**Kick-off: octocopter camera drone for inspection**

Bridge inspectors and emergency crews ask us for an aircraft that photographs the underside of decks and girders. Aircraft that carry the camera for looking down can't do that. We sell from our catalogue, and crews set the aircraft up themselves. Plan for 200 a year.

**Camera**
- Customers bring a full-frame reflex body, 152 x 116 x 76 mm, with a 28 mm lens: 1.2 kg together, 1/4-20 tripod socket.
- With the aircraft level, it must look from 25° below the horizon to straight up, and turn right round without an end stop.
- The horizon stays level in the picture while the aircraft leans 25° to either side of the view.
- From 20° above the horizon upward, no part of the aircraft may show.

**Aircraft**
- 1,050 mm class, measured between opposite rotor axes; at most 1.6 m over the turning propellers.
- In flight, at most 550 mm from top to bottom, to pass between bracing.
- At most 12 kg ready to fly, so that one person can lift it.
- 15 minutes of hover on one battery, drawing no more than 1.4 kW. Customers' chargers are for 22.2 V packs.

**Ground**
- It travels standing on its own feet, camera and propellers fitted, in a van bay 700 x 700 mm and 850 mm high. One person makes it ready without tools.
- It stands on a 20° slope and survives a 3 g landing.
- Dry weather, dust, −10 to 40 °C.

**Our shop**
We are a small aircraft integrator with our own workshop. The mill has three axes, and we stock no carbon-fibre laminate.

**Design reasoning**

**Loads to design for**

I budget 8.9 kg at take-off. Aluminium and laminate parts and the large pack may bring it nearer 10.7 kg, so I size the structure for 105 N of weight.

- Thrust: 26 N per rotor at full power, an estimate still to be tested. Eight give 208 N; the current limit leaves 208 x (170 / 180)^(2/3) = 200 N, 1.9 times the weight.
- Arm: 26 N x 0.367 m = 9.5 N m at its root joint.
- Landing: 3 x 105 N on two legs, 158 N each.

**1. Camera on top, in the middle**

Under the belly, the camera can't look up. On a nose boom it must stand about 0.7 m ahead to clear the propellers. Camera and gimbal weigh about 3.3 kg, so a 2.5 kg battery would have to sit 3.3 x 0.7 / 2.5 = 0.9 m behind the centre. Above the deck, the weight stays central.

The lens axis is about 720 mm above the ground and the outer propeller tips are at 543 mm. Seen from the lens, the farthest tip lies about 16° below level. The lens covers 23° below its axis, so the propellers leave the picture above roughly 7° of tilt.

A leaning aircraft sets the height. At a 25° lean and 20° of tilt, the picture's low corner looks 15° below the deck. The farthest tip is 633 mm away, so the lens must stand 633 x tan 15° = 170 mm above it. With its feet on the deck, the gimbal would give 111 mm, and a propeller would show. Eight 80 mm risers make it 191 mm; the 21 mm to spare cover the bending of the arms, about 15 mm at the tip under full thrust.

**2. The largest propeller that fits the class**

Neighbouring rotors stand 402 mm apart. A 16-inch propeller (406 mm) would collide. A 13-inch one needs about 15/13 of the hover power, or 1.6 kW. I take 15-inch carbon propellers, 378 mm across, with 24 mm between tips.

Hover at 1.4 kW is 175 W per motor. Even if all of it reached the shaft, at 4,800 rpm that is 0.35 N m, the motor's continuous rating; its peak is 0.6 N m. At 10.7 kg it could be 0.35 x 10.7 / 8.9 = 0.42 N m, above the continuous rating, so the weight must come down or the motors must grow. With a fifth kept in reserve, 15 minutes need 1.4 kW x 0.25 h / 0.8 = 438 Wh. A 16 Ah pack holds 355 Wh and would last 12 minutes, so I take 22.2 V x 20 Ah = 444 Wh. It is 80 mm deep but only 76 mm wide, as the leg mounts stand close beside it.

**3. Arms that fold down**

Folded up, the propellers would face inward, about 112 mm from the centre. Upright blades would reach down into the gimbal, which sweeps to about 129 mm; level ones would hit each other. Detachable arms would mean eight plugs at every job. So each arm drops 90° about a 4 mm shoulder screw.

- The hinge sits low, 5 mm above the lower plate. Thrust presses the socket on the bracket's upper bar, about 24 mm higher, with 9.5 / 0.024 = 400 N. No latch carries thrust.
- On the ground a moulded rocker latch holds the arm. Its wall bears above its own pin, so the arm's weight draws it shut. A thumb opens it.
- Folded propellers are turned 13° off square to overlap like tiles. The aircraft is then 630 mm across.
- Tubes are 25 x 1 mm phenolic laminate. At the socket's mouth, 26 N x 339 mm on 435 mm³ gives 20 MPa.

**4. Tall legs that swing away**

The folded arms reach about 410 mm below their hinges, so the legs must be long. Fixed, they would make the aircraft about 820 mm tall in flight. Each leg therefore swings 75° outward.

- A landing puts 158 N x 0.151 m = 23.9 N m on the leg pivot. The link acts 18.7 mm from it and carries 1.3 kN: 85 MPa across its eye, in 7075.
- With the leg down, the crank stands 5° past dead centre on a set screw. The load locks it and the servo rests.
- A leg of about 0.18 kg, centred 0.26 m from its pivot, needs 0.18 x 9.81 x 0.26 = 0.46 N m there, and at most 14/23 of that, 0.28 N m, at the crank. The servo gives 0.65 N m continuously.
- A pillar above each mount turns the leg's moment into push and pull along both deck plates.

**5. Two insulating plates**

Two 2 mm phenolic plates, 32 mm apart, hold brackets, legs and electronics. Aluminium sheet would put a conductor close under the power board and around the aerials. Phenolic insulates and routs cleanly. It bends more than carbon laminate, which we don't stock.

**6. A gimbal that turns without end**

Order of axes: pan, roll, tilt. Direct-drive motors avoid gear play.

| Axis | Range | Load | Continuous |
|---|---|---|---|
| Pan | endless | 0.2 N m to reach 145°/s in 0.25 s, taking 0.02 kg m² | 0.42 N m |
| Roll | ±30° | 0.04 N m: 2.5 kg, 1.5 mm off axis | 0.75 N m |
| Tilt | −30° to 90° | 0.024 N m: 1.6 kg, 1.5 mm off axis | 0.42 N m |

- Each shaft runs on sealed 6803 and 6802 bearings. The front one locates; the rear slides on a wave washer. The front inner ring is bonded as well as pressed, because an aluminium shaft shrinks more than steel in the cold.
- A brass ring in the idle tilt housing balances the motor opposite.
- Stop pins act 3° beyond the roll and tilt ranges.
- Dowels line up the two tilt bearings.
- Upright and cross plates are 3 mm aluminium, yoke plates 2 mm in pairs. Eight rubber dampers carry the gimbal, on four feet that stand on the risers. Thrown sideways at 3 g, its 3.3 kg put 12 N on each riser: 12 N x 40 mm on 21 mm³ gives 23 MPa.

**7. Leads through every joint**

- Hover draws 1,400 / 22.2 = 63 A; full power would draw 8 x 22.5 = 180 A, and gimbal and avionics add up to 6 A. The main plug is rated 110 A, with 180 A peak. So the flight controller holds the rotors to 170 A for at most 5 seconds, and to 100 A after that, which still lifts about 140 N.
- A slow 200 A fuse sits beside the cells, in the pack's positive lead, and can break 5 kA at 32 V. The 176 A of full power don't open it. A short through 15 mΩ of cells and leads, my estimate, draws 22.2 / 0.015 = 1,480 A, seven times its rating, and does.
- Each arm has its own 30 A fuse and plug. Its leads run inside bracket, socket and tube, with 25 mm of slack for folding.
- An 18-way slip ring in the pan shaft feeds the gimbal.
- The compass stands 182 mm from the centre, beyond the gimbal's sweep and away from the motor leads.

**Making**

- Routed phenolic: deck plates, battery tray, gimbal feet, mast arm. Inside corners suit the cutter.
- Sawn phenolic tube: arms, legs and skids, drilled in jigs, and plain rails.
- Moulded glass-filled nylon: pods, covers, latches. At 1,600 a year each, moulds make sense; walls have draft, and pin holes are drilled afterwards.
- Milled aluminium, and brass for the leg cranks: brackets, sockets, leg fittings, clamps, gimbal mounts. The arm bore needs a second set-up, tilted 6°.
- Turned: housings, shafts, posts, gimbal risers, propeller caps, brass balance ring. The housings' bearing seats are bored from the mouth.
- Others: moulded rubber skid feet, coiled latch springs, milled nylon battery stops, circuit boards.
- Laser-cut aluminium: cross, upright and yoke plates.
- Bought: motors, propellers, servos, bearings, slip ring, encoders, battery, radios, flight controller.

**Assembly and service**

1. Screw motors to pods; bond tubes into sockets and pods. Push the leads through from the root, solder them, then close the pods.
2. Screw brackets and standoffs to the lower plate.
3. Hang legs, rails and tray; fit power board and avionics.
4. Pin in the arms and plug them into the board.
5. Close the deck, with risers, gimbal feet, dampers and mast already on it; fit springs and latches.
6. Ream the yoke's dowel holes through plates and tilt mounts together, and keep the four as a set.
7. Build the gimbal, plug it in, and screw it to its dampers.
8. Balance the camera, fit the propellers, strap in the battery.

With the gimbal off, the flight controller comes out through the hatch beneath it. To change an arm, also unplug the satellite receiver, take off latches and deck, unplug the arm's supply and signal leads, and remove one hinge screw.

**Check against the brief**

| Target | Verdict |
|---|---|
| Camera size, mass, socket | Met only for a socket about 10 mm off the body's middle: 156 mm between cradle sides for 152 mm, 116 to 126 mm under the bar for 116 mm, and 1.2 kg within the 1.6 kg counted for tilt. With a central socket the body would run 9 mm into one side, so we must ask customers where theirs sits, or slot the cradle floor crosswise |
| 25° down to straight up, endless turn | Met: 30° down, 90° up |
| Level horizon at 25° lean | Met: ±30° |
| Clear picture from 20° up | Met: from about 7° with the aircraft level, and from 20° at a 25° lean, where the lens stands 191 mm above the farthest tip and needs 170 mm |
| 1,050 mm class | Met: 1,051 mm at the propellers |
| 1.6 m over propellers | Met: 1,427 mm |
| 550 mm in flight | Met: about 537 mm, from aerial tip to rolled cradle |
| 12 kg | 8.9 kg budgeted, perhaps 10.7; to be weighed |
| 15 minutes | Missed until the weight comes down. With a fifth in reserve, 444 Wh x 0.8 / 1.4 kW = 15.2 minutes are just enough, and only if the hover test shows 1.4 kW. If 8.9 kg take that much, 10.7 kg take 1.4 x (10.7 / 8.9)^1.5 = 1.8 kW, which leaves under 12 minutes |
| 1.4 kW, 22.2 V | Voltage met; power to be tested, and likely missed at 10.7 kg. To return to 8.9 kg, 10.7 − 8.9 = 1.8 kg must go. The aluminium parts can't give all of it, so smaller roll and tilt motors and lighter cells that still deliver 180 A must help, until a hover test shows 1.4 kW |
| Van bay | Met: 630 mm across, 809 mm high |
| No tools | Met: latches and straps work by hand |
| 20° slope | Met by estimate: 24° fore and aft, 26° sideways, centre of mass 503 mm up |
| 3 g landing | To be tested, once the leg tube is settled: below its upper spigot, 158 N x 134 mm on 375 mm³ gives 56 MPa, and up to twice that if one skid lands first. The tube grade's strength must cover this, or the wall must be thicker |
| −10 to 40 °C, dust | To be tested: the pack's capacity at −10 °C, which the 15 minutes leave out and which may call for a warmed pack; motors and speed controllers at 40 °C; open motors and hinges in dust |
| 200 a year | Not shown: brackets and arm sockets alone are 16 x 200 = 3,200 milled pieces. The mill's hours, and what must be sent out, have to be worked out |

Weak spots I accept:

- Level and downward pictures show propellers.
- Tilt is measured from the deck, so a leaning aircraft loses some of its upward or downward view.
- An arm tube bends about 8 mm at full thrust, taking 8 GPa for phenolic.
- Rotor motors and pods are open to the air, which rules out rain.

Two I don't accept. The plug is the only isolator. The main fuse clears a short and the branch fuses an overload; anything less has to wait for a hand at the plug, under the propellers. A contactor in the positive lead, which opens by radio only on the ground, must be added before release.

The other is the 1.8 kg above the budget. How much each part can give up has to be worked out. The model below has neither the contactor nor these savings yet, and both hold up the first sale.

design.py (build123d, millimetres) builds the pieces and their assembly, and ends with product, the parts list, where each made piece names the folder of its shop programs. Its other words: bodies: what moves as one, the first standing still; joins: how the copies of a body hold; joints: a tree, each at 0 in the pose drawn; after: joints that move first; holds_by: the pair that keeps a setting, or hand, or load; lifted: off the floor for this move; stops: copies that meet at the end of a range; loops: pins that close a linkage; springs: their two ends; cables: drawn only; order: each copy with the way it comes from, and how far; show: about six seconds of the product at work; in_place: wound, tied or threaded where it sits; yearly: how many are made in a year; spec: the ratings, loads, sizes and flows of such a product; drives: what moves each axis; tools: tool points with their payload; balances: it walks, flies, swims or balances; tolerances: datums, sizes and fits that matter, by piece. Part 1 of 4:

FILE: design.py
"""Folding octocopter of the 1050 class with a reflex camera in a three-axis gimbal above the deck. The nose is -x."""

import math
from collections import namedtuple

from build123d import *


# Screw holes
CLEAR = {2: 2.4, 3: 3.4, 4: 4.5}
PITCH = {2: 0.4, 3: 0.5, 4: 0.7}
LEAD_IN, COUNTERSINK, COUNTERBORE = 0.4, 6.8, 6.2

# Centre frame
DECK_Z = 460  # top of the upper plate
PLATE_T, PLATE_GAP = 2, 32
FLOOR_Z = DECK_Z - PLATE_T - PLATE_GAP  # top of the lower plate
BELLY_Z = FLOOR_Z - PLATE_T
LOBE_R, LOBE_W, WAIST_R, SWING_GAP = 162, 42, 147, 0.5  # the plates and the bracket's lower half stand back from the swinging socket
WINDOW, WINDOW_X = (15, 25), (-80, 80, 119)
ARROW_X, ARROW_L, ARROW_W = -112, 17, 25  # the triangle that points to the nose
ROUTED_R = 1.6  # inside corners of routed plates
STANDOFF_R, STANDOFF_D, STANDOFF_THREAD = 93, 6, 7
VENT, VENT_R = (26, 22), 108  # cable windows of the lower plate
SERVO_LEAD_AT, FLOOR_WINDOW_D, FLOOR_WINDOW, FLOOR_WINDOW_X = (49, 40), 56, (34, 44), 63
HATCH, HATCH_BAY = 64, (53, 24)  # under the gimbal: the flight controller comes out through it, and the gimbal's plug stands in the bay
GLAND_D, GLAND_H, GLAND_R, GLAND_Y, MAIN_LEAD_D = 12, 22, 116, 12.5, 6.5  # the cord grips of the 8 AWG battery leads
ARM_ANGLES = [157.5 + 45 * k for k in range(8)]  # the first two are the nose

# Arm hinge, in a frame whose x runs out along the arm
HINGE_X, HINGE_Z, LUG_R = LOBE_R + 4.5, FLOOR_Z + 5, 4.5
FOLD = 90
BRACKET_X, BRACKET_W, BRACKET_GAP, EAR_R = 140, 40, 31.7, 5
BRACKET_BAR, BRACKET_WINDOW_R, BRACKET_EYE_D, FORK_LEAD_IN = 6, 4.5, 15, 1
CHIN_T, CHIN_W, CHIN_L, CHIN_PAD = 8, 14, 20, 7  # the folded socket stops on its pad
BRACKET_SCREW = (146, 13)
SOCKET_L, SOCKET_MOUTH, SOCKET_W, COLLAR_L, COLLAR_W, COLLAR_H = 33, 31, 30, 7, 34, 2
SOCKET_POCKET, SOCKET_POCKET_AT, SOCKET_POCKET_DEPTH = (17, 6), (16.5, 9.5), 2.5
SOCKET_STOP, SOCKET_SCREW_X, SOCKET_WAY, SOCKET_HEEL = 9.5, 16, 15, 10.5
TOOTH_L, TOOTH_W, TOOTH_H, TOOTH_RAMP, TOOTH_SEAT = 5, 4, 5, 3.5, 2  # it bears above the latch's pin, so that the arm's weight draws the latch shut
Bush = namedtuple("Bush", "bore od length flange t")
HINGE_BUSH, LEG_BUSH = Bush(4, 5.5, 6, 9.5, 0.75), Bush(6, 8, 6, 12, 1)
BUSH_FIT, GROMMET_FIT = 0.04, 0.3  # over the hole, on the diameter

# Latch, about its pin
LATCH_X, LATCH_PIN_H, LATCH_PIN_D, LATCH_PLAY = 147, 3.5, 3, 0.1
LATCH_TAIL, LATCH_NOSE, LATCH_W, LATCH_H, LATCH_LIFT, LATCH_STEP = 21, 23.5, 10, 12, 14, 1.5
CLIP_GROOVE, CLIP_D, CLIP_T, CLIP_AT = 2.3, 6, 0.6, 10.2  # standard face: DIN 6799 2.3
POST_L, POST_W, POST_H = 11, 4, 9
SPRING_X, SPRING_D, SPRING_WIRE, SPRING_COILS, SPRING_SEAT, SPRING_L, SPRING_FREE = -11, 4.5, 0.6, 9, 0.8, 10.8, 15.4

# Arm and pod
DIHEDRAL, ROOT_Z = 6, FLOOR_Z + PLATE_GAP / 2
TUBE_D, TUBE_WALL, GLUE_GAP = 25, 1, 0.15
MOTOR_U = 370  # along the tube, from the lobe to the motor's axis
POD_R, POD_TOP, POD_RIM, POD_WALL, POD_DECK, POD_DRAFT = 29, 10, -15, 2, 3, 1.5
POD_MOUTH, POD_STOP, POD_COLLAR_R, POD_WAY, POD_PIN_X, POD_PIN_L = 60, 28.5, 14.7, 14, 45, 4
LIMITER_D, LIMITER_FLANGE = 4.8, (7, 1)  # metal sleeves take the motor screws' clamp load off the nylon
TUBE_L = MOTOR_U - POD_STOP - SOCKET_STOP
ESC_D, ESC_Z, ESC_SCREW_R, BOARD_T = 50, -8.5, 20.5, 1.6
ESC_SUPPLY, ESC_SIGNAL_X, ESC_PHASE_R, ESC_PHASE_PITCH, LEAD_ANGLE = (-17.5, 5), -21.5, 10.5, 6.5, 45  # where its leads are soldered
SINK, SINK_ASIDE, SINK_FINS, SINK_PAD_T = (20, 20, 14), 0.7, 6, 2  # on the power transistors, through the cover
ESC_LAMP, LIGHT_PIPE_D, LIGHT_PIPE_L = (13, 15.5), 4, 11  # along and across the motor's leads
COVER_H, COVER_R, COVER_WALL, COVER_LIP, TOWER_D, TOWER_FLOOR = 6.5, 26, 1.8, 1.5, 8, 2
COVER_VENTS, COVER_VENT = (-4.5, -10), (24, 3)
MOTOR_D, MOTOR_H, MOTOR_BASE_D, MOTOR_BASE_H, MOTOR_RIM_H = 46, 31, 40, 4, 22.5
MOTOR_STATOR, MOTOR_STACK, MOTOR_SHAFT, MOTOR_SEAT = 41, 14, 4, 18
MOTOR_SCREW_R, MOTOR_LEAD_R, MOTOR_BEARING_Z = 12.5, 17.5, (1, 19)  # standard face: four M3 on a 25 circle

# Propeller 15 x 5.5. Rows: radius, leading edge, trailing edge, thickness, angle of the chord
PROP_HUB, PROP_NECK, PROP_SCREW_X, PROP_LAND = 4, 2.8, 6, 0.7  # standard face: 4 mm pilot, two M3 12 apart
BLADE = [(10, 9, -9, 2.8, 0), (16, 9, -9, 2.8, 0), (24, 9.5, -9.5, 3, 5), (33, 12, -11, 3.2, 12), (44, 17, -14, 3.3, 17), (57, 21, -16, 3.3, 18),
         (76, 20.5, -16.5, 3.1, 16), (100, 18.5, -16, 2.8, 12.5), (125, 16, -14.5, 2.4, 10), (150, 13, -12.5, 2, 8.5), (168, 10.5, -10.5, 1.7, 7.5),
         (179, 8.5, -9, 1.5, 7), (185, 6.5, -7.5, 1.4, 7), (189, 3, -4.5, 1.3, 7)]
BLADE_CAMBER = 0.035
BLADE_ANGLES = [78, 104, 153, 29, 47, 122, 154, 27]
CAP_D, CAP_T = 19, 2

# Retracting legs, from the belly
LEG_Y, CRANK_Y, CRANK_Z, CRANK_R, HORN_R = 98, 60, -16, 14, 23
HALF_SWING = math.degrees(math.asin(CRANK_R / HORN_R))
LEG_Z = CRANK_Z - HORN_R * math.cos(math.radians(HALF_SWING))
LINK_L, LINK_T, LINK_W, LINK_X = LEG_Y - CRANK_Y, 3.8, 11, -1.8
OVER_CENTRE, STOP_SCREW_Y, STOP_SCREW_L = 5, 69, 8  # with the leg down the crank stands so far past its dead centre, and the load presses it on a screw
SLEEVE_D, SLEEVE_L, SLEEVE_SUNK, WASHER_T = 7, 4, 1.5, 0.8  # the link turns on steel sleeves, which are sunk in crank and horn and clamped by M4 screws
PILLAR_Y, PILLAR_BASE, PILLAR_WEB, PILLAR_WINDOW, PILLAR_WINDOW_Z, PILLAR_SCREW_Y = 88, (22, 36, 4), 6, 16, 15, 6
MOUNT_W, MOUNT_GAP, MOUNT_WEB, MOUNT_BOSS, MOUNT_Y = 30, 20, 4, 10, (41, 107)
MOUNT_SCREWS = [(sx * 7, PILLAR_Y + sy * 13) for sx in (-1, 1) for sy in (-1, 1)]
CRANK_T, CRANK_HUB_R, CRANK_SEAT, JOURNAL_D, HUB_R, HUB_W = 7.6, 7.5, 14, 12, 8.5, 17.8
HORN_T = HUB_W / 2 + LINK_X
SERVO_SPACER, SERVO_STUD, SERVO_EAR_T, SERVO_TOP = 20, 4.5, 2.5, 15.4
SPLINE_D, SPLINE_ROOT, SPLINE_TEETH, SPLINE_L = 5.9, 5.4, 25, 3.8
SERVO_HOLES = [(x, y) for x in (-34.85, 14.65) for y in (-5, 5)]  # standard servo face, 25-tooth spline
SERVO_X = MOUNT_W / 2 + SERVO_SPACER + SERVO_EAR_T
LEG_D, LEG_WALL, LEG_L, KNUCKLE_L, TEE_H, TEE_W, TEE_R = 20, 1.5, 375, 16, 14, 24, 11
LEG_SLEEVE_D, LEG_SLEEVE_L, LEG_SLEEVE_AT = 23, 130, 28
SPIGOT_D, SPIGOT_L, SPIGOT_SCREWS = LEG_D - 2 * LEG_WALL - 0.2, 30, (8, 22)
SKID_D, SKID_L, FOOT_D, FOOT_L, FOOT_END = 16, 460, 28, 22, 5
LEG_REACH = KNUCKLE_L + LEG_L + TEE_H
SPLAY = math.degrees(math.acos((BELLY_Z + LEG_Z - FOOT_D / 2) / LEG_REACH))

# Rails and battery
RAIL_D, RAIL_L, RAIL_Y, RAIL_DROP = 12, 240, 30, 9  # standard face: 12 mm rails at 60 centres
CLAMP_T, CLAMP_SCREW_Y, CLAMP_END, CLAMP_SLIT, CLAMP_X, TRAY_CLAMP_X = 8, 42, 47, 2, 105, 72
BATTERY, TRAY_L, TRAY_WINDOW, TRAY_WINDOW_X = (190, 76, 80), 208, (30, 44), (-42, 0, 42)
TRAY_Z = BELLY_Z - 2 * RAIL_DROP - PLATE_T
STRAP_X, STRAP_W, STRAP_T = 52, 20, 1.2
BATTERY_STOP, BATTERY_STOP_X, BATTERY_STOP_SCREW_Y = (6, 32, 10), 98.5, 11

# Avionics
POWER_AF, POWER_T, POWER_LIFT, STACK_XY, FC_MOUNT_H, FC_MOUNT_STUD = 124, 2, 7, 26, 8, 5
POWER_Z = FLOOR_Z + POWER_LIFT
FC_Z, FC_CASE = POWER_Z + POWER_T + FC_MOUNT_H, (58, 40, 13)
ARM_PAD_R, MAIN_PAD_R, MAIN_PAD_Y, MAIN_ANGLE = 54, 53, 7.5, 225
POWER_PLUGS = {"controller": (-56, 0), "gimbal": (45, 0), "video": (58, 0), "servo": (0, 57)}
WIRE_HOLE, MAIN_WIRE_HOLE = 3, 5
RECEIVER, RECEIVER_X, VIDEO, VIDEO_X, RADIO_JACK_X = (26, 44, 13), -104, (26, 40, 12), 108, -5
AERIAL_Y, AERIAL_D, CONTROL_AERIAL_L, VIDEO_AERIAL_L, SMA_D, SMA_L = 58, 9, 140, 100, 6.35, 7  # they hang under the belly, clear of the plates. Standard face: SMA bulkhead
LAMP, LAMP_X = (24, 24, 8), 132
GNSS_D, GNSS_H, GNSS_Y, MAST_H = 46, 14, 182, 75  # on an outrigger, outside the gimbal's sweep and far from the motors' leads
MAST_ARM_W, MAST_ARM_SCREWS, MAST_FOOT, MAST_SCREW_Y, MAST_PLATE_D = 22, (116, 138), (22, 6), 7, 30
Plug = namedtuple("Plug", "length width height pin poles")  # of one half; poles: where the pins lie across it
PLUG, ARM_PLUG = Plug(25, 26.5, 13.4, 8, (-6.6, 6.6)), Plug(16, 15.5, 8.2, 3.5, (-3.6, 3.6))  # standard faces: QS8 and XT60
ARM_SOCKET, ARM_SOCKET_PIN, ARM_PLUG_NOSE = (-1.85, 7.65), 2.7, (7.7, 13.8, 6.6)  # back and face of the board's half, from its solder pins
PLUG_AT, PLUG_ANGLE = (-113, -116, BELLY_Z - 44), 227

# Gimbal base, in a frame whose x runs out along a diagonal
SHEET_T = 3
DAMPER_R, DAMPER_Y, DAMPER_D, DAMPER_H, FOOT_SCREW_R = 106, 11, 12, 10, (88, 128)
RISER_L = 80  # lifts the lens until the propellers leave the picture of a leaning aircraft
GIMBAL_Z = DECK_Z + RISER_L  # underside of the gimbal's feet
CROSS_Z = GIMBAL_Z + SHEET_T + DAMPER_H
CROSS_ROOT, CROSS_TIP, CROSS_LEAD_X, CROSS_LEAD_D = 20, 7, 40, 8  # half widths of an arm, and the hole for the pan motor's lead
CAGE, CAGE_POST, CAGE_POST_L = (68, 62), (28, 25), 28
SLIP_D, SLIP_L, SLIP_FLANGE, SLIP_SCREW_Y, SLIP_STUB = 12.5, 24, (50, 16, 2), 20.5, (6.6, 7)  # the slip ring stands in the pan shaft

# Gimbal motors, about their axis with the housing's rim at z = 0
Torquer = namedtuple("Torquer", "od stack length gap_d bore rim housing")
SMALL, LARGE = Torquer(50, 14, 22, 35, 26, 1.6, 62), Torquer(70, 10, 20, 51, 40, 2, 82)
Bearing = namedtuple("Bearing", "bore od width inner")
REAR_BEARING, FRONT_BEARING = Bearing(17, 26, 5, 19.9), Bearing(15, 24, 5, 17.9)  # 6803 floats on a wave washer, 6802 locates the shaft
Shaft = namedtuple("Shaft", "motor bearing shoulder end")
PAN_SHAFT, ROLL_SHAFT, TILT_SHAFT = Shaft(SMALL, -2.5, 7, 22), Shaft(LARGE, 4, 13, 25), Shaft(SMALL, -2.5, 6, 12)
SHAFT_D, SHAFT_FIT, SHAFT_BORE, SHAFT_FLAT, FLAT_L = 12, 0.03, 7.5, 5.3, 4.5
CHAMBER_D, CHAMBER_Z = SLIP_D + 1, -5.5  # the slip ring's room in the pan shaft
SEAT_FIT, JOURNAL_FIT = 0.02, 0.006  # sliding G7 seats and tight k5 journals, on the diameter: no bearing is pressed through its balls
END_WALL, BOSS_D, BOSS_H, COVER_T, SPIGOT_H, HOUSING_EDGE = 2, 30, 5, 3.5, 1.2, 4.5
WAVE_OD, WAVE_ID, WAVE_T, WAVE_H = 25.6, 21.4, 0.3, 1.2  # as fitted; it gives 40 N at a height of 1.4
LIP = END_WALL + BOSS_H - REAR_BEARING.width - WAVE_H
LEAD_Z, LEAD_HOLE, HOUSING_THREAD, GROMMET_L = -3.5, 4.5, 7.5, 6
BALANCE_RING_D, BALANCE_RING_L = 44, 15
ENCODER_D, ENCODER_T, ENCODER_GAP, READER = 22, 2, 0.3, (8, 14)  # a magnet ring on each driven shaft and its reader on the cover

# Gimbal frame
PAN_Z = CROSS_Z + SHEET_T + CAGE_POST_L
AXIS_Z, ROLL_X, TILT_X, TILT_Y = GIMBAL_Z + 185, 94, -26, 90
ROLL_RANGE, TILT_RANGE, OVERTRAVEL = (-30, 30), (-30, 90), 3
STOP_PIN_D, ROLL_PIN_R, ROLL_PIN_L, TILT_PIN_R, TILT_PIN_L, TILT_GROOVE = 3, 22.5, 12, 18, 10, (4, 2)  # they stop each axis just past its range
UPRIGHT_GAP, BLOCK_L, BLOCK_H, BLOCK_SCREW_X = 30, 32, 20, 10
BLOCK_Z = PAN_Z + PAN_SHAFT.shoulder
TONGUE_L, TONGUE_T, TONGUE_SCREWS, FLANGE_T, FLANGE_RECESS = 92, 10, (57, 80), 4, 1.5
UPRIGHT = [(-17, 0), (44, 0), (ROLL_X, 40), (ROLL_X, 87), (ROLL_X - 14, 87), (ROLL_X - 19, 55), (34, BLOCK_H), (-17, BLOCK_H)]  # x, and height over the block's underside
UPRIGHT_SPACERS = [(28, 10), (50, 18), (70, 34)]
YOKE_GAP, YOKE_W, YOKE_Y, YOKE_X, YOKE_KNEE, YOKE_CORNER = 36, 12, 93, 75, 42, 71
YOKE_POSTS, YOKE_POST_D, YOKE_HUB_SCREW, YOKE_HUB_L = [(38, 93), (58.5, 82), (75, 58)], 6, 26, 64
YOKE_HUB_T = ROLL_SHAFT.end - ROLL_SHAFT.shoulder
LUG_X, LUG_SCREWS, LUG_DOWELS = (33, 56), (41, 48), (36, 53)  # the tilt mount's lug, from the tilt axis
DOWEL_D, DOWEL_L = 2, 6  # they bring the two tilt bearings into line
SIDE_T = TILT_SHAFT.end - TILT_SHAFT.shoulder
CRADLE_Y = TILT_Y - TILT_SHAFT.shoulder
SIDE_TOP, SIDE_BOTTOM, SIDE_HUB_R, SIDE_FOOT, SIDE_SCREW_X = 54, -64, 11, 36, 12
CRADLE_GAP = 2 * (CRADLE_Y - SIDE_T)
CRADLE_Z, HEIGHT_TRAVEL = -52, 10  # top of the floor, which slides in slots: 116 to 126 from the camera plate to the bar
CRADLE_W, CRADLE_T, BAR_W, BAR_T, BAR_RISE, BAR_CROWN, BAR_FOOT = 48, 6, 7, 6, 20, 44, 75
CAMERA_X, CAMERA_Y = 9, -11  # of the tripod screw: here the centre of mass hangs 1.5 mm under the tilt and roll axes, and less than 1 mm beside them
CAMERA_PLATE, CAMERA_PLATE_SCREW, BALANCE_TRAVEL, LENS_H = (50, 46, 5), 16, 12, 42
GIMBAL_BOARD, GIMBAL_BOARD_TAIL, GIMBAL_BOARD_AT, GIMBAL_BOARD_LIFT = (46, 52), 8, 68, 3
GIMBAL_BOARD_SCREWS = [(x, y) for x in (-18.5, 18.5) for y in (-10, 10)]
GIMBAL_PLUGS = {"supply": (12, -19.5), "pan": (19.5, 0), "roll": (0, 22), "tilt": (-19.5, 0), "gyro": (-13, -21.5),
                "pan encoder": (26.5, -10), "roll encoder": (26.5, 10), "tilt encoder": (26.5, 20)}
GYRO_BOARD, GYRO_Y, GYRO_SCREW_X, GYRO_LIFT = (30, 20), 38, 11.5, 3

UP, DOWN = (Align.CENTER, Align.CENTER, Align.MIN), (Align.CENTER, Align.CENTER, Align.MAX)
X, Y, Z = Vector(1, 0, 0), Vector(0, 1, 0), Vector(0, 0, 1)
SIDES = (-1, 1)


def tan(angle):
    return math.tan(math.radians(angle))


def polar(r, angle, across=0.0):
    """The point r out along a ray at that angle, and across to its left."""
    c, s = math.cos(math.radians(angle)), math.sin(math.radians(angle))
    return r * c - across * s, r * s + across * c


def facing(point, way):
    return Plane(point, z_dir=way).location


def hole(d, depth, points, way=-Z, lead_in=0.0):
    """Holes that start at the points and run along way."""
    with Locations(*[facing(p, way) for p in points]):
        Cylinder(d / 2, depth, align=UP, mode=Mode.SUBTRACT)
        if lead_in:
            Cone(d / 2 + lead_in, d / 2, lead_in, align=UP, mode=Mode.SUBTRACT)


def tapped(m, depth, points, way=-Z):
    """Blind threads, drilled three pitches deeper."""
    hole(m, depth, points, way)
    hole(m - PITCH[m], depth + 3 * PITCH[m], points, way)


def section(points, plane=Plane.XZ):
    """A closed outline of straight lines, as a face to extrude or revolve."""
    return plane * Face(Wire.make_polygon([(*p, 0) for p in points]))


def corners_near(sketch, *points):
    return [min(sketch.vertices(), key=lambda v: math.dist((v.X, v.Y), p)) for p in points]


def tangent(point, centre, r, side):
    """Where a line from the point touches a circle."""
    way = math.degrees(math.atan2(point[1] - centre[1], point[0] - centre[0]) + side * math.acos(r / math.dist(point, centre)))
    return tuple(c + v for c, v in zip(centre, polar(r, way)))


# ---------------------------------------------------------------- centre frame
BRACKET_HOLES = [polar(BRACKET_SCREW[0], a, s * BRACKET_SCREW[1]) for a in ARM_ANGLES for s in SIDES]
STANDOFF_HOLES = [polar(STANDOFF_R, a) for a in ARM_ANGLES]
DIAGONALS = (45, 135, 225, 315)
FOOT_HOLES = [polar(r, a) for a in DIAGONALS for r in FOOT_SCREW_R]
STACK_HOLES = [(sx * STACK_XY, sy * STACK_XY) for sx in SIDES for sy in SIDES]
MOUNT_HOLES = [(s * x, s * y) for s in (1, -1) for x, y in MOUNT_SCREWS]
PILLAR_HOLES = [(0, s * PILLAR_Y + k * PILLAR_SCREW_Y) for s in SIDES for k in SIDES]
MAST_ARM_HOLES = [(0, y) for y in MAST_ARM_SCREWS]
AERIALS = [(RECEIVER_X + RADIO_JACK_X, AERIAL_Y), (VIDEO_X - RADIO_JACK_X, AERIAL_Y)]
GLAND_HOLES = [polar(GLAND_R, MAIN_ANGLE, s * GLAND_Y) for s in SIDES]
CLAMP_HOLES = [(sx * CLAMP_X, sy * CLAMP_SCREW_Y) for sx in SIDES for sy in SIDES]
BATTERY_STOP_HOLES = [(sx * BATTERY_STOP_X, sy * BATTERY_STOP_SCREW_Y) for sx in SIDES for sy in SIDES]
TRAY_HOLES = [(sx * TRAY_CLAMP_X, sy * CLAMP_SCREW_Y) for sx in SIDES for sy in SIDES]


def lobed_outline():
    tip = LOBE_R - SWING_GAP
    with BuildSketch() as outline:
        with BuildLine():
            for a in ARM_ANGLES:
                Line(polar(tip, a, -LOBE_W / 2), polar(tip, a, LOBE_W / 2))
                ThreePointArc(polar(tip, a, LOBE_W / 2), polar(WAIST_R, a + 22.5), polar(tip, a + 45, -LOBE_W / 2))
        make_face()
        fillet(outline.vertices(), 2)
    return outline.sketch


def make_top_plate():
    with BuildPart() as plate:
        with BuildSketch() as shape:
            add(lobed_outline())
            with Locations(*[(x, 0) for x in WINDOW_X]):
                RectangleRounded(*WINDOW, ROUTED_R, mode=Mode.SUBTRACT)
            RectangleRounded(HATCH, HATCH, 5, mode=Mode.SUBTRACT)
            RectangleRounded(*HATCH_BAY, 5, align=(Align.MIN, Align.CENTER), mode=Mode.SUBTRACT)
            arrow = [(ARROW_X, -ARROW_W / 2), (ARROW_X, ARROW_W / 2), (ARROW_X - ARROW_L, 0)]
            Polygon(*arrow, align=None, mode=Mode.SUBTRACT)
            fillet(corners_near(shape, *arrow), ROUTED_R)
            with PolarLocations(LATCH_X, 8, ARM_ANGLES[0]):
                SlotOverall(POST_L + 0.4, POST_W + 0.4, mode=Mode.SUBTRACT)  # the latch posts stand through these
            with Locations(*BRACKET_HOLES, *STANDOFF_HOLES, *FOOT_HOLES, *PILLAR_HOLES, *MAST_ARM_HOLES):
                Circle(CLEAR[3] / 2, mode=Mode.SUBTRACT)
        extrude(amount=PLATE_T)
        hole(SPRING_D + 0.6, SPRING_SEAT, [(*polar(LATCH_X + SPRING_X, a), PLATE_T) for a in ARM_ANGLES])
    return plate.part


def make_bottom_plate():
    with BuildPart() as plate:
        with BuildSketch():
            add(lobed_outline())
            with PolarLocations(LOBE_R, 8, ARM_ANGLES[0]):
                RectangleRounded(2 * CHIN_T + 0.1, CHIN_W + 0.1, ROUTED_R, mode=Mode.SUBTRACT)  # these locate the brackets by their chins
            Circle(FLOOR_WINDOW_D / 2, mode=Mode.SUBTRACT)
            with GridLocations(2 * FLOOR_WINDOW_X, 0, 2, 1):
                RectangleRounded(*FLOOR_WINDOW, 10, mode=Mode.SUBTRACT)
            with Locations(*AERIALS, (LAMP_X, 0)):
                Circle(SMA_D / 2 + 0.075, mode=Mode.SUBTRACT)
            with Locations(*[Rot(0, 0, a) * Pos(VENT_R, 0) for a in DIAGONALS if a != MAIN_ANGLE]):
                RectangleRounded(*VENT, 5, mode=Mode.SUBTRACT)
            with Locations(*GLAND_HOLES):
                Circle(GLAND_D / 2 + 0.15, mode=Mode.SUBTRACT)
            with Locations(*[(s * SERVO_LEAD_AT[0], s * SERVO_LEAD_AT[1]) for s in SIDES]):
                RectangleRounded(10, 8, 2, mode=Mode.SUBTRACT)
            with Locations(*BRACKET_HOLES, *STANDOFF_HOLES, *STACK_HOLES, *MOUNT_HOLES, *CLAMP_HOLES):
                Circle(CLEAR[3] / 2, mode=Mode.SUBTRACT)
        extrude(amount=PLATE_T)
    return plate.part


def make_post(length, d=STANDOFF_D):
    """A round post with an M3 thread in each end."""
    with BuildPart() as post:
        Cylinder(d / 2, length, align=UP)
        chamfer(post.edges().filter_by(GeomType.CIRCLE), 0.3)
        tapped(3, STANDOFF_THREAD, [(0, 0, length)])
        tapped(3, STANDOFF_THREAD, [(0, 0, 0)], Z)
    return post.part


def make_standoff():
    return make_post(PLATE_GAP)


def fork_lead_in(gap, tip, plane):
    """Bevels the inner edges of two cheeks that end at tip."""
    mouth = [(gap / 2, tip - FORK_LEAD_IN), (gap / 2 + FORK_LEAD_IN, tip)]
    extrude(section([*mouth, *[(-across, out) for across, out in mouth[::-1]]], plane), 200, both=True, mode=Mode.SUBTRACT)


def make_hinge_bracket():
    """Origin: under the tip of the lobe, on the lower plate."""
    back, pivot = BRACKET_X - LOBE_R, (HINGE_X - LOBE_R, HINGE_Z - FLOOR_Z)
    screws = [(BRACKET_SCREW[0] - LOBE_R, s * BRACKET_SCREW[1]) for s in SIDES]
    with BuildPart() as bracket:
        with BuildSketch(Plane.XZ):
            Polygon((back, 0), (pivot[0], 0), tangent((0, PLATE_GAP), pivot, EAR_R, -1), (0, PLATE_GAP), (back, PLATE_GAP), align=None)
            with Locations(pivot):
                Circle(EAR_R)
        extrude(amount=BRACKET_W / 2, both=True)
        with Locations((10, 0, 0)):
            Box(20, BRACKET_GAP, PLATE_GAP, align=UP, mode=Mode.SUBTRACT)  # the socket stops on the upper bar's face
        fork_lead_in(BRACKET_GAP, pivot[0] + EAR_R, Plane((0, 0, 0), Y, -Z))
        with BuildSketch():
            RectangleRounded(CHIN_T, CHIN_W, 2, align=(Align.MAX, Align.CENTER))
        extrude(amount=-CHIN_L)
        with Locations((0, 0, CHIN_PAD - CHIN_L)):
            Box(2 * SWING_GAP, BRACKET_GAP, PLATE_GAP / 2 + CHIN_L - CHIN_PAD, align=UP, mode=Mode.SUBTRACT)  # room for the socket's swinging heel
        with BuildSketch(Plane.YZ):
            with Locations((0, PLATE_GAP / 2)):
                RectangleRounded(BRACKET_GAP, PLATE_GAP - 2 * BRACKET_BAR, BRACKET_WINDOW_R)  # cable way
        extrude(amount=back, mode=Mode.SUBTRACT)
        with BuildSketch(Plane.XY.offset(PLATE_GAP)):
            with Locations((LATCH_X - LOBE_R, 0)):
                SlotOverall(POST_L, POST_W)
        extrude(amount=POST_H)
        hole(BRACKET_EYE_D, BRACKET_W, [(back / 2, BRACKET_W / 2, PLATE_GAP / 2)], -Y)  # saves weight
        hole(LATCH_PIN_D, POST_W, [(LATCH_X - LOBE_R, POST_W / 2, PLATE_GAP + PLATE_T + LATCH_PIN_H)], -Y)
        hole(HINGE_BUSH.bore + 0.05, BRACKET_W, [(pivot[0], BRACKET_W / 2, pivot[1])], -Y)
        hole(3, PLATE_GAP, [(*p, PLATE_GAP) for p in screws])
    return bracket.part


SOCKET_AXIS = Plane((0, 0, 0), x_dir=Y, z_dir=(math.cos(math.radians(DIHEDRAL)), 0, math.sin(math.radians(DIHEDRAL))))
SOCKET_TOP, SOCKET_BOTTOM = DECK_Z - ROOT_Z, HINGE_Z - LUG_R - ROOT_Z


def make_arm_socket():
    """Origin: where the tube's axis leaves the back face."""
    with BuildPart() as socket:
        with BuildSketch(Plane.XZ) as side:
            Polygon((0, SOCKET_BOTTOM), (SOCKET_L, SOCKET_BOTTOM), (SOCKET_L, SOCKET_TOP), (0, SOCKET_TOP), align=None)
            fillet(corners_near(side, (0, SOCKET_BOTTOM)), LUG_R)
        extrude(amount=SOCKET_W / 2, both=True)
        with Locations((SOCKET_L - COLLAR_L / 2, 0, SOCKET_BOTTOM)):
            Box(COLLAR_L, COLLAR_W, SOCKET_TOP + COLLAR_H - SOCKET_BOTTOM, align=UP)
        chamfer(socket.edges().filter_by(Axis.X).group_by(Axis.Z)[-1], 1.5)
        with BuildSketch(Plane.YZ.offset(SOCKET_HEEL)):
            with Locations((0, SOCKET_BOTTOM + COLLAR_W / 2)):
                Rectangle(2 * COLLAR_W, COLLAR_W, align=(Align.CENTER, Align.MAX))
                Circle(COLLAR_W / 2, mode=Mode.SUBTRACT)
        extrude(amount=SOCKET_L, mode=Mode.SUBTRACT)  # the underside follows the tube
        tooth = [(0, 0), (TOOTH_L + TOOTH_SEAT, 0), (TOOTH_L + TOOTH_SEAT, LATCH_STEP), (TOOTH_L, LATCH_STEP), (TOOTH_L, TOOTH_H), (TOOTH_RAMP, TOOTH_H), (0, TOOTH_H - TOOTH_RAMP)]
        extrude(section([(x, SOCKET_TOP + z) for x, z in tooth]), TOOTH_W / 2, both=True)  # the spring seats the latch's nose on the step before it
        with BuildSketch(Plane.XY.offset(SOCKET_TOP)):
            with Locations(*[(SOCKET_POCKET_AT[0], s * SOCKET_POCKET_AT[1]) for s in SIDES]):
                RectangleRounded(*SOCKET_POCKET, 2.2)
        extrude(amount=-SOCKET_POCKET_DEPTH, mode=Mode.SUBTRACT)
        way = SOCKET_AXIS.z_dir
        hole(2 * COLLAR_W, COLLAR_L, [way * SOCKET_MOUTH], way)  # the mouth is square to the tube
        hole(TUBE_D + GLUE_GAP, SOCKET_MOUTH - SOCKET_STOP, [way * SOCKET_MOUTH], -way, LEAD_IN)
        hole(SOCKET_WAY, SOCKET_L, [way * -5], way)
        for s in SIDES:
            hole(HINGE_BUSH.od, SOCKET_W / 2, [(HINGE_X - LOBE_R, s * SOCKET_W / 2, HINGE_Z - ROOT_Z)], -s * Y, 0.3)
        hole(3, SOCKET_TOP, [(SOCKET_SCREW_X, 0, SOCKET_TOP)])  # the screw's tip pegs the tube's wall and leaves its bore to the leads
    return socket.part


LATCH_CATCH = LOBE_R + TOOTH_L + LATCH_PLAY - LATCH_X
LATCH_SOLE = LOBE_R - LATCH_X - 4  # from here the nose's underside rises over the socket
LATCH_UNDERSIDE = [(-LATCH_TAIL - 1, -LATCH_PIN_H + (LATCH_TAIL + 1 - LATCH_PIN_H * tan(LATCH_LIFT / 2)) * tan(LATCH_LIFT)), (-LATCH_PIN_H * tan(LATCH_LIFT / 2), -LATCH_PIN_H),
                   (LATCH_SOLE, -LATCH_PIN_H), (LATCH_SOLE + 3, LATCH_STEP - LATCH_PIN_H), (LATCH_NOSE - 1.8, LATCH_STEP - LATCH_PIN_H), (LATCH_NOSE + 1, LATCH_STEP - LATCH_PIN_H + 2.8)]


def latch_spring_pocket():
    with BuildPart() as pocket:
        with Locations((SPRING_X, 0, SPRING_L - SPRING_SEAT - LATCH_PIN_H)):
            Cone(SPRING_D / 2 + 0.5, SPRING_D / 2 + 0.35, LATCH_H, align=DOWN)
    return pocket.part


def latch_slot():
    """Its front wall leans toward the tooth, and meets it at the top."""
    with BuildPart() as slot:
        with BuildSketch(Plane.XY.offset(LATCH_H - LATCH_PIN_H)):
            with Locations(((LATCH_CATCH - POST_L / 2 - 1) / 2 - (LATCH_H - TOOTH_H) * tan(0.6), 0)):
                Rectangle(LATCH_CATCH + POST_L / 2 + 1, POST_W + 0.3)
        extrude(amount=-LATCH_H, taper=-0.6)
    return slot.part


def make_latch(drilled=True):
    """A rocker about its pin: the slot's front wall drops behind the socket's tooth, and a thumb on the tail lifts it."""
    top = LATCH_H - LATCH_PIN_H
    with BuildPart() as latch:
        with BuildSketch(Plane.XY.offset(-LATCH_PIN_H)):
            with Locations(((LATCH_NOSE - LATCH_TAIL) / 2, 0)):
                RectangleRounded(LATCH_NOSE + LATCH_TAIL, LATCH_W, 1.5)
        extrude(amount=LATCH_H, taper=1)
        fillet(latch.edges().group_by(Axis.Z)[-1], 0.6)
        extrude(section([(-LATCH_TAIL - 1, -10), (LATCH_NOSE + 1, -10), *LATCH_UNDERSIDE[::-1]]), LATCH_W, both=True, mode=Mode.SUBTRACT)
        add([latch_slot(), latch_spring_pocket()], mode=Mode.SUBTRACT)
        hole(2, top - 5, [(SPRING_X, 0, top)])
        with Locations((-LATCH_TAIL + 3.8, 0, top)):
            Cone(1.75, 1.9, LATCH_H, align=DOWN, mode=Mode.SUBTRACT)
        if drilled:
            hole(LATCH_PIN_D + 0.1, LATCH_W, [(0, LATCH_W / 2, 0)], -Y)
    return latch.part


def make_latch_spring():
    return make_tube(SPRING_D, SPRING_WIRE, SPRING_L)


# ---------------------------------------------------------------- arm
def make_tube(d, wall, length):
    with BuildPart() as tube:
        with BuildSketch():
            Circle(d / 2)
            Circle(d / 2 - wall, mode=Mode.SUBTRACT)
        extrude(amount=length)
    return tube.part


TUBE_SCREW_AT = Vector(0, 0, SOCKET_SCREW_X / math.cos(math.radians(DIHEDRAL)) - SOCKET_STOP)
TUBE_SCREW_WAY = Vector(0, math.cos(math.radians(DIHEDRAL)), math.sin(math.radians(DIHEDRAL)))
TUBE_PIN_AT = Vector(0, 0, TUBE_L + POD_STOP - POD_PIN_X)


def make_arm_tube():
    with BuildPart() as tube:
        add(make_tube(TUBE_D, TUBE_WALL, TUBE_L))
        hole(3.2, TUBE_D, [TUBE_SCREW_AT], TUBE_SCREW_WAY)
        hole(3, TUBE_D, [TUBE_PIN_AT], -Y)
    return tube.part


MOTOR_HOLES = [polar(MOTOR_SCREW_R, a) for a in (0, 90, 180, 270)]
ESC_HOLES = [polar(ESC_SCREW_R, a) for a in (0, 120, 240)]
ESC_SUPPLY_PADS = [(ESC_SUPPLY[0], s * ESC_SUPPLY[1]) for s in SIDES]
ESC_PHASE_PADS = [polar(ESC_PHASE_R, LEAD_ANGLE, s * ESC_PHASE_PITCH) for s in (-1, 0, 1)]
POD_LEAD_ANGLE = -LEAD_ANGLE  # the speed controller hangs face down
SINK_AT, LIGHT_PIPE_AT = polar(ESC_PHASE_R, POD_LEAD_ANGLE, -SINK_ASIDE), polar(ESC_LAMP[0], POD_LEAD_ANGLE, -ESC_LAMP[1])
POD_RIM_R, POD_ROOM_R = POD_R + POD_RIM * tan(POD_DRAFT), POD_R - POD_WALL - 0.2


def pod_room():
    """The pod's inside, round three bosses that carry the speed controller."""
    roof, seat = POD_TOP - POD_DECK, ESC_Z + BOARD_T
    with BuildPart() as room:
        with Locations((0, 0, POD_RIM)):
            Cone(POD_ROOM_R, POD_ROOM_R - 0.3, roof - POD_RIM, align=UP)
        with BuildSketch(Plane.XY.offset(seat)):
            with PolarLocations(ESC_SCREW_R + 4, 3):
                Rectangle(8, 1.3)
        extrude(amount=roof - seat, taper=-0.6, mode=Mode.SUBTRACT)
        with Locations(*[(*p, seat) for p in ESC_HOLES]):
            Cone(2.3, 2.5, roof - seat, align=UP, mode=Mode.SUBTRACT)
            Cone(0.9, 0.8, 7, align=UP)
    return room.part


def pod_bore():
    """The tube's seat and the cable way behind it."""
    r = (TUBE_D + GLUE_GAP) / 2
    mouth = r + (POD_MOUTH - POD_STOP) * tan(0.5)
    with BuildPart() as bore:
        revolve(section([(-POD_MOUTH, 0), (-POD_MOUTH, mouth + 0.5), (-POD_MOUTH + 0.5, mouth), (-POD_STOP, r), (-POD_STOP, POD_WAY / 2 + 0.1),
                         (-POD_R + 5, POD_WAY / 2), (-POD_R + 5, 0)]), Axis.X)
    return bore.part


def make_pod(drilled=True):
    """Origin: where the motor's axis crosses the tube's."""
    with BuildPart() as pod:
        revolve(section([(0, POD_RIM), (POD_RIM_R, POD_RIM), (POD_R, 0), (POD_R - POD_TOP * tan(POD_DRAFT), POD_TOP), (0, POD_TOP)]), Axis.Z)
        fillet(pod.edges().group_by(Axis.Z)[-1], 1.5)
        revolve(section([(-POD_MOUTH, 0), (-POD_MOUTH, POD_COLLAR_R), (-POD_STOP + 1.5, POD_COLLAR_R), (-POD_STOP + 6, POD_TOP - 1), (-POD_STOP + 6, 0)], Plane.XY), Axis.X)
        add(pod_room(), mode=Mode.SUBTRACT)
        add(pod_bore(), mode=Mode.SUBTRACT)
        hole(LIMITER_D, POD_DECK, [(*p, POD_TOP) for p in MOTOR_HOLES])
        hole(10, POD_DECK, [(0, 0, POD_TOP)])
        hole(7.5, POD_DECK, [(*polar(MOTOR_LEAD_R, POD_LEAD_ANGLE), POD_TOP)])
        if drilled:
            hole(3, POD_COLLAR_R + 1, [(-POD_PIN_X, 0, 0)])
    return pod.part


def cover_room():
    """The cover's inside, round three towers that press the speed controller on the pod's bosses."""
    floor = COVER_WALL - COVER_H
    with BuildPart() as room:
        revolve(section([(0, floor), (COVER_R - COVER_WALL, floor), (POD_ROOM_R - 1.5, 0), (POD_ROOM_R - 1.45, COVER_LIP), (POD_ROOM_R - 1.45, 10), (0, 10)]), Axis.Z)
        with Locations(*[(*p, floor) for p in ESC_HOLES]):
            Cone(TOWER_D / 2 + 0.2, TOWER_D / 2, ESC_Z - POD_RIM - floor, align=UP, mode=Mode.SUBTRACT)
    return room.part


def make_pod_cover():
    """Origin: the middle of the pod's rim."""
    tower = ESC_Z - POD_RIM
    with BuildPart() as cover:
        revolve(section([(0, -COVER_H), (COVER_R, -COVER_H), (POD_RIM_R, -1), (POD_RIM_R, 0), (POD_ROOM_R - 0.2, 0), (POD_ROOM_R - 0.4, COVER_LIP), (0, COVER_LIP)]), Axis.Z)
        fillet(cover.edges().group_by(Axis.Z)[0], 1.5)
        with Locations(*ESC_HOLES):
            Cylinder(TOWER_D / 2 + 0.3, tower, align=UP)
        add(cover_room(), mode=Mode.SUBTRACT)
        with Locations(*[(*p, -COVER_H) for p in ESC_HOLES]):
            Cone(2.6, 2.4, COVER_H + tower - TOWER_FLOOR, align=UP, mode=Mode.SUBTRACT)
        hole(2.5, TOWER_FLOOR, [(*p, tower) for p in ESC_HOLES])
        with BuildSketch(Plane.XY.offset(-COVER_H)):
            with Locations(*[polar(u, POD_LEAD_ANGLE) for u in COVER_VENTS]):
                SlotOverall(*COVER_VENT, rotation=POD_LEAD_ANGLE + 90)
            with Locations(SINK_AT):
                RectangleRounded(SINK[0] + 0.6, SINK[1] + 0.6, 0.6, rotation=POD_LEAD_ANGLE)
            with Locations(LIGHT_PIPE_AT):
                Circle((LIGHT_PIPE_D + GLUE_GAP) / 2)
        extrude(amount=COVER_WALL, mode=Mode.SUBTRACT)
    return cover.part


def make_speed_controller():
    with BuildPart() as board:
        Cylinder(ESC_D / 2, BOARD_T, align=UP)
        hole(2.5, BOARD_T, [(*p, BOARD_T) for p in ESC_HOLES])
        hole(WIRE_HOLE, BOARD_T, [(*p, BOARD_T) for p in ESC_SUPPLY_PADS + ESC_PHASE_PADS])
    return board.part


def make_thermal_pad():
    with BuildPart() as pad:
        Box(*SINK[:2], SINK_PAD_T, align=DOWN)
    return pad.part


def make_heat_sink():
    """Its fins, 1 thick, point to -z."""
    pitch = (SINK[1] - 1) / (SINK_FINS - 1)
    with BuildPart() as sink:
        Box(*SINK, align=DOWN)
        with Locations((0, 0, -2)):
            with GridLocations(0, pitch, 1, SINK_FINS - 1):
                Box(SINK[0], pitch - 1, SINK[2], align=DOWN, mode=Mode.SUBTRACT)
    return sink.part


def make_light_pipe():
    """The head's underside seats at z = 0."""
    with BuildPart() as pipe:
        Cylinder(LIGHT_PIPE_D / 2, LIGHT_PIPE_L, align=DOWN)
        chamfer(pipe.edges().group_by(Axis.Z)[0], LEAD_IN)
        Cylinder(LIGHT_PIPE_D / 2 + 0.7, 1.5, align=UP)
        fillet(pipe.edges().group_by(Axis.Z)[-1], 1.2)
    return pipe.part


def make_motor_sleeve():
    """The flange's underside seats at z = 0."""
    r, (flange, t) = LIMITER_D / 2 + 0.02, LIMITER_FLANGE
    with BuildPart() as sleeve:
        revolve(section([(1.6, t), (1.6, -POD_DECK), (r - 0.3, -POD_DECK), (r, 0.5 - POD_DECK), (r, 0), (flange / 2, 0), (flange / 2, t)]), Axis.Z)
    return sleeve.part


def make_motor_base():
    with BuildPart() as base:
        with BuildSketch():
            Circle(MOTOR_BASE_D / 2)
            with PolarLocations(MOTOR_BASE_D / 2, 4, 45):
                Circle(6, mode=Mode.SUBTRACT)  # air and the leads pass here
        extrude(amount=MOTOR_BASE_H)
        Cylinder(7, MOTOR_BEARING_Z[1] + 4, align=UP)
        hole(9, MOTOR_H, [(0, 0, 0)], Z)
        hole(3, MOTOR_BASE_H, [(*p, 0) for p in MOTOR_HOLES], Z)
    return base.part


def make_motor_windings():
    with BuildPart() as stator:
        with Locations((0, 0, (MOTOR_BASE_H + MOTOR_RIM_H) / 2 + 0.5)):
            Cylinder(MOTOR_STATOR / 2, MOTOR_STACK)
            Cylinder(MOTOR_STATOR / 2 - 2, MOTOR_STACK + 3.5)  # the coils stand out above and below
            Cylinder(7, MOTOR_H, mode=Mode.SUBTRACT)
            with PolarLocations(MOTOR_STATOR / 2 - 3.5, 24):
                Box(9, 1, MOTOR_H, mode=Mode.SUBTRACT)
    return stator.part


def make_motor_bearing():
    return make_tube(9, 2.45, 4)


def make_motor_bell():
    rim, inner, seat = MOTOR_D / 2, MOTOR_STATOR / 2 + 0.3, MOTOR_SEAT / 2
    seam = [(rim, MOTOR_RIM_H - 2), (rim - 0.5, MOTOR_RIM_H - 1.5), (rim, MOTOR_RIM_H - 1)]  # between the steel ring and its cap
    with BuildPart() as bell:
        revolve(section([(inner, MOTOR_BASE_H + 0.5), (rim, MOTOR_BASE_H + 0.5), *seam, (rim, MOTOR_RIM_H + 1), (rim - 2, MOTOR_RIM_H + 2.5), (seat, MOTOR_H - 1.5), (seat, MOTOR_H),
                         (0, MOTOR_H), (0, MOTOR_H - 5), (seat, MOTOR_H - 5), (inner, MOTOR_RIM_H + 0.5)]), Axis.Z)
        with BuildSketch(Plane.XY.offset(MOTOR_RIM_H)):
            for a in (30, 150, 270):  # three windows between three forked spokes
                Polygon(polar(10.5, a - 28), polar(20, a - 34), polar(20, a - 12), polar(20, a + 12), polar(20, a + 34), polar(10.5, a + 28), polar(10.5, a), align=None)
            with PolarLocations(16, 3, 90):
                SlotOverall(8, 4)
        extrude(amount=MOTOR_H, mode=Mode.SUBTRACT)
        Cylinder(MOTOR_SHAFT / 2, MOTOR_H + 5, align=UP)
        Cylinder(3.5, MOTOR_BEARING_Z[0] - 0.1, align=UP)  # retaining clip
        chamfer(bell.edges().group_by(Axis.Z)[-1], LEAD_IN)
        hole(3, 5, [(s * PROP_SCREW_X, 0, MOTOR_H) for s in SIDES])
    return bell.part


def blade_rows():
    """BLADE at close steps, so that the loft doesn't bulge."""
    rows, count = [], 3
    for k, (a, b) in enumerate(zip(BLADE, BLADE[1:])):
        before, after = BLADE[max(k - 1, 0)], BLADE[min(k + 2, len(BLADE) - 1)]
        rate = lambda p, q, r, i: 0 if (q[i] - p[i]) * (r[i] - q[i]) <= 0 and p is not q and q is not r else (r[i] - p[i]) / (r[0] - p[0])
        for t in (i / count for i in range(count)):
            h = b[0] - a[0]
            rows.append([(1 + 2 * t) * (1 - t) ** 2 * a[i] + t * (1 - t) ** 2 * h * rate(before, a, b, i) + t * t * (3 - 2 * t) * b[i] + t * t * (t - 1) * h * rate(a, b, after, i) for i in range(5)])
    return rows + [BLADE[-1]]


def blade_section(r, lead, trail, thick, angle, hand):
    """A cambered aerofoil with a small land at each edge; toward the hub it runs out into the flat neck."""
    neck = min(max((BLADE[4][0] - r) / (BLADE[4][0] - BLADE[1][0]), 0), 1)
    neck = neck * neck * (3 - 2 * neck)
    land = PROP_LAND + (PROP_NECK - PROP_LAND) * neck
    skins = []
    for side in (1, -1):
        points = []
        for s in (0, 0.05, 0.15, 0.3, 0.5, 0.75, 1):
            y, full = lead + (trail - lead) * s, 2.6 * math.sqrt(s) * (1 - s)
            camber = BLADE_CAMBER * (1 - neck) * (lead - trail) * 4 * s * (1 - s)
            points.append(Vector(r, hand * y, y * tan(angle) + camber + side * (land + (thick - land) * full) / 2))
        skins.append(points)
    upper, lower = skins
    spline = lambda points: Edge.make_spline(points, parameters=[0, 0.08, 0.19, 0.34, 0.53, 0.77, 1])
    return Wire([spline(upper), Edge.make_line(upper[-1], lower[-1]), spline(lower), Edge.make_line(lower[0], upper[0])])


def make_propeller(hand):
    """Two blades in one piece; hand 1 turns anticlockwise seen from above. Origin: the middle of the hub."""
    blade = Solid.make_loft([blade_section(*row, hand) for row in blade_rows()])
    with BuildPart() as propeller:
        Box(2 * BLADE[0][0], BLADE[0][1] - BLADE[0][2], PROP_NECK)
        add([blade, blade.rotate(Axis.Z, 180)])
        Cylinder(MOTOR_SEAT / 2 - 0.3, PROP_HUB)
        hole(3.2, PROP_HUB, [(s * PROP_SCREW_X, 0, PROP_HUB / 2) for s in SIDES])
        hole(MOTOR_SHAFT + 0.1, PROP_HUB, [(0, 0, PROP_HUB / 2)])
    return propeller.part


def make_ccw_propeller():
    return make_propeller(1)


def make_cw_propeller():
    return make_propeller(-1)


def make_propeller_cap():
    with BuildPart() as cap:
        Cylinder(CAP_D / 2, CAP_T, align=UP)
        chamfer(cap.edges().group_by(Axis.Z)[-1], 0.5)
        hole(MOTOR_SHAFT + 0.1, CAP_T, [(0, 0, CAP_T)])
        hole(3.2, CAP_T, [(s * PROP_SCREW_X, 0, CAP_T) for s in SIDES])
    return cap.part


# ---------------------------------------------------------------- legs
SERVO_SCREWS = [(CRANK_Y - x, CRANK_Z + y) for x, y in SERVO_HOLES]
CRANK_PIN = Vector(CRANK_Y, CRANK_Z) + Vector(polar(CRANK_R, OVER_CENTRE))  # in the mount's y and z
TO_CRANK_PIN = CRANK_PIN - Vector(LEG_Y, LEG_Z)
HORN_ANGLE = math.degrees(math.atan2(TO_CRANK_PIN.Y, TO_CRANK_PIN.X) - math.acos((HORN_R ** 2 + TO_CRANK_PIN.length ** 2 - LINK_L ** 2) / (2 * HORN_R * TO_CRANK_PIN.length)))
HORN_AT = polar(HORN_R, HORN_ANGLE - SPLAY)  # in the knuckle's y and z
LINK_MIDDLE = (CRANK_PIN + Vector(LEG_Y, LEG_Z) + Vector(polar(HORN_R, HORN_ANGLE))) / 2
CRANK_X = LINK_X + SLEEVE_L  # the crank's inner face
CRANK_H, SPLINE_Z = MOUNT_W / 2 + MOUNT_BOSS + 0.6 - CRANK_X, SERVO_X - SERVO_TOP - CRANK_X
STOP_SCREW_AT = (CRANK_X + CRANK_T / 2, STOP_SCREW_Y)

def make_leg_mount():
    """A fork under the belly. Origin: on the belly, at the aircraft's centre."""
    pivot, ear = (LEG_Y, LEG_Z), MOUNT_Y[1] - LEG_Y
    heel = (MOUNT_Y[0], CRANK_Z - 10)
    with BuildPart() as mount:
        with BuildSketch(Plane.YZ) as side:
            Polygon((MOUNT_Y[0], 0), heel, tangent(heel, pivot, ear, 1), (MOUNT_Y[1], LEG_Z), (MOUNT_Y[1], 0), align=None)
            with Locations(pivot):
                Circle(ear)
            fillet(corners_near(side, heel), 5)
            with Locations((CRANK_Y + LINK_L / 2 + 0.5, CRANK_Z)):
                SlotOverall(17, 14, mode=Mode.SUBTRACT)
        extrude(amount=MOUNT_W / 2, both=True)
        with Locations((0, LEG_Y - LINK_L / 2, -MOUNT_WEB)):
            Box(MOUNT_GAP, 100, 50, align=DOWN, mode=Mode.SUBTRACT)
        fork_lead_in(MOUNT_GAP, ear - LEG_Z, Plane((0, 0, 0), X, Y))
        with Locations(facing((MOUNT_W / 2, CRANK_Y, CRANK_Z), X)):
            Cylinder(JOURNAL_D / 2 + 2.5, MOUNT_BOSS, align=UP)  # lengthens the crank's bearing
        hole(LEG_BUSH.bore + 0.05, MOUNT_W, [(MOUNT_W / 2, *pivot)], -X)
        hole(JOURNAL_D, MOUNT_W / 2 + MOUNT_BOSS, [(MOUNT_W / 2 + MOUNT_BOSS, CRANK_Y, CRANK_Z)], -X)
        with BuildSketch(Plane.YZ):
            with Locations((CRANK_Y + 10, CRANK_Z)):
                SlotOverall(36, 2 * CRANK_HUB_R + 1)  # the crank goes in, and the driver reaches its two screws, through this
        extrude(amount=-MOUNT_W / 2, mode=Mode.SUBTRACT)
        hole(3, MOUNT_W / 2, [(MOUNT_W / 2, *p) for p in SERVO_SCREWS], -X)
        hole(3, MOUNT_WEB, [(*p, 0) for p in MOUNT_SCREWS])
        hole(4, MOUNT_WEB, [(*STOP_SCREW_AT, 0)])
    return mount.part


def make_leg_pillar():
    """Stands over a leg mount, and turns the leg's moment into a push and a pull along the two plates."""
    with BuildPart() as pillar:
        with BuildSketch():
            RectangleRounded(*PILLAR_BASE[:2], 2)
        extrude(amount=PILLAR_BASE[2])
        Box(PILLAR_WEB, PILLAR_BASE[1], PLATE_GAP, align=UP)
        hole(PILLAR_WINDOW, PILLAR_WEB, [(PILLAR_WEB / 2, 0, PILLAR_WINDOW_Z)], -X)
        hole(CLEAR[3], PILLAR_BASE[2], [(x, y - PILLAR_Y, 0) for x, y in MOUNT_SCREWS], Z)
        tapped(3, STANDOFF_THREAD, [(0, s * PILLAR_SCREW_Y, PLATE_GAP) for s in SIDES])
    return pillar.part


def spigot(shoulder, way):
    """The plug that a leg tube is screwed on."""
    with Locations(facing((0, 0, shoulder), way)):
        Cylinder(SPIGOT_D / 2, SPIGOT_L - 0.8, align=UP)
    with Locations(facing(Vector(0, 0, shoulder) + way * (SPIGOT_L - 0.8), way)):
        Cone(SPIGOT_D / 2, SPIGOT_D / 2 - 0.8, 0.8, align=UP)
    hole(3, LEG_D, [Vector(LEG_D / 2, 0, shoulder) + way * s for s in SPIGOT_SCREWS], -X)


def make_leg_knuckle():
    """Origin: on the pivot, with the leg toward -z."""
    with BuildPart() as knuckle:
        with BuildSketch(Plane.YZ):
            Circle(HUB_R)
            foot = [(s * LEG_D / 2, -KNUCKLE_L) for s in SIDES]
            Polygon(*foot, tangent(foot[1], (0, 0), HUB_R, 1), tangent(foot[0], (0, 0), HUB_R, -1), align=None)
        extrude(amount=HUB_W / 2, both=True)
        with BuildSketch(Plane.YZ.offset(LINK_X)):
            way = math.degrees(math.atan2(HORN_AT[1], HORN_AT[0]))
            rake = math.degrees(math.acos((HUB_R - 0.5 - LINK_W / 2) / HORN_R))
            tip = [Vector(HORN_AT) + Vector(polar(LINK_W / 2, way + s * rake)) for s in SIDES]
            Polygon(polar(HUB_R - 0.5, way - rake), *tip, polar(HUB_R - 0.5, way + rake), align=None)
            with Locations(HORN_AT):
                Circle(LINK_W / 2)
        extrude(amount=-HORN_T)
        spigot(-KNUCKLE_L, -Z)
        for s in SIDES:
            hole(LEG_BUSH.od, HUB_W / 2, [(s * HUB_W / 2, 0, 0)], -s * X, 0.3)
        hole(4, HORN_T, [(LINK_X, *HORN_AT)], -X)
        hole(SLEEVE_D + 0.05, SLEEVE_SUNK, [(LINK_X, *HORN_AT)], -X)
    return knuckle.part


def serration(play=0.0):
    return [polar((SPLINE_ROOT if k % 2 else SPLINE_D) / 2 + play, k * 180 / SPLINE_TEETH) for k in range(2 * SPLINE_TEETH)]


def make_leg_crank():
    """Its journal runs in the mount's cheek and takes the link's thrust off the servo. Past dead centre, its flank lies square on the stop screw."""
    tip_r, rake = CRANK_HUB_R - CRANK_R * math.sin(math.radians(OVER_CENTRE)), 90 - OVER_CENTRE
    with BuildPart() as crank:
        with BuildSketch():
            Circle(CRANK_HUB_R)
            tip = [Vector(CRANK_R, 0) + Vector(polar(tip_r, s * rake)) for s in SIDES]
            Polygon(polar(CRANK_HUB_R, -rake), *tip, polar(CRANK_HUB_R, rake), align=None)
            with Locations((CRANK_R, 0)):
                Circle(tip_r)
        extrude(amount=CRANK_T)
        Cylinder(JOURNAL_D / 2 - 0.03, CRANK_H, align=UP)
        chamfer(crank.edges().group_by(Axis.Z)[-1], LEAD_IN)
        extrude(section(serration(0.02), Plane.XY.offset(SPLINE_Z)), CRANK_H, mode=Mode.SUBTRACT)
        hole(CLEAR[3], CRANK_H, [(0, 0, CRANK_H)])
        hole(COUNTERBORE, CRANK_SEAT, [(0, 0, 0)], Z)
        hole(4, CRANK_T, [(CRANK_R, 0, CRANK_T)])
        hole(SLEEVE_D + 0.05, SLEEVE_SUNK, [(CRANK_R, 0, 0)], Z)
    return crank.part


def make_leg_link():
    with BuildPart() as link:
        with BuildSketch():
            SlotCenterToCenter(LINK_L, LINK_W)
            with GridLocations(LINK_L, 0, 2, 1):
                Circle(SLEEVE_D / 2 + 0.025, mode=Mode.SUBTRACT)
        extrude(amount=LINK_T)
    return link.part


LEG_TUBE_HOLES = [*SPIGOT_SCREWS, *[LEG_L - s for s in SPIGOT_SCREWS]]


def make_leg_tube():
    with BuildPart() as tube:
        add(make_tube(LEG_D, LEG_WALL, LEG_L))
        hole(3.2, LEG_D / 2, [(LEG_D / 2, 0, z) for z in LEG_TUBE_HOLES], -X)
    return tube.part


def make_skid_tee():
    """Origin: on the skid's axis, with the leg toward +z."""
    with BuildPart() as tee:
        with BuildSketch(Plane.YZ):
            Circle(TEE_R)
            head = [(s * LEG_D / 2, TEE_H) for s in SIDES]
            Polygon(tangent(head[0], (0, 0), TEE_R, 1), tangent(head[1], (0, 0), TEE_R, -1), *head[::-1], align=None)
        extrude(amount=TEE_W / 2, both=True)
        spigot(TEE_H, Z)
        for s in SIDES:
            hole(SKID_D + GLUE_GAP, TEE_W / 2, [(s * TEE_W / 2, 0, 0)], -s * X, LEAD_IN)
        hole(CLEAR[3], TEE_R, [(0, 0, 0)])
        tapped(3, TEE_H + 1.5, [(0, 0, 0)], Z)
    return tee.part


def make_skid():
    with BuildPart() as tube:
        add(make_tube(SKID_D, TUBE_WALL, SKID_L))
        hole(3.2, 2 * SKID_D, [(0, SKID_D, SKID_L / 2)], -Y)
    return tube.part
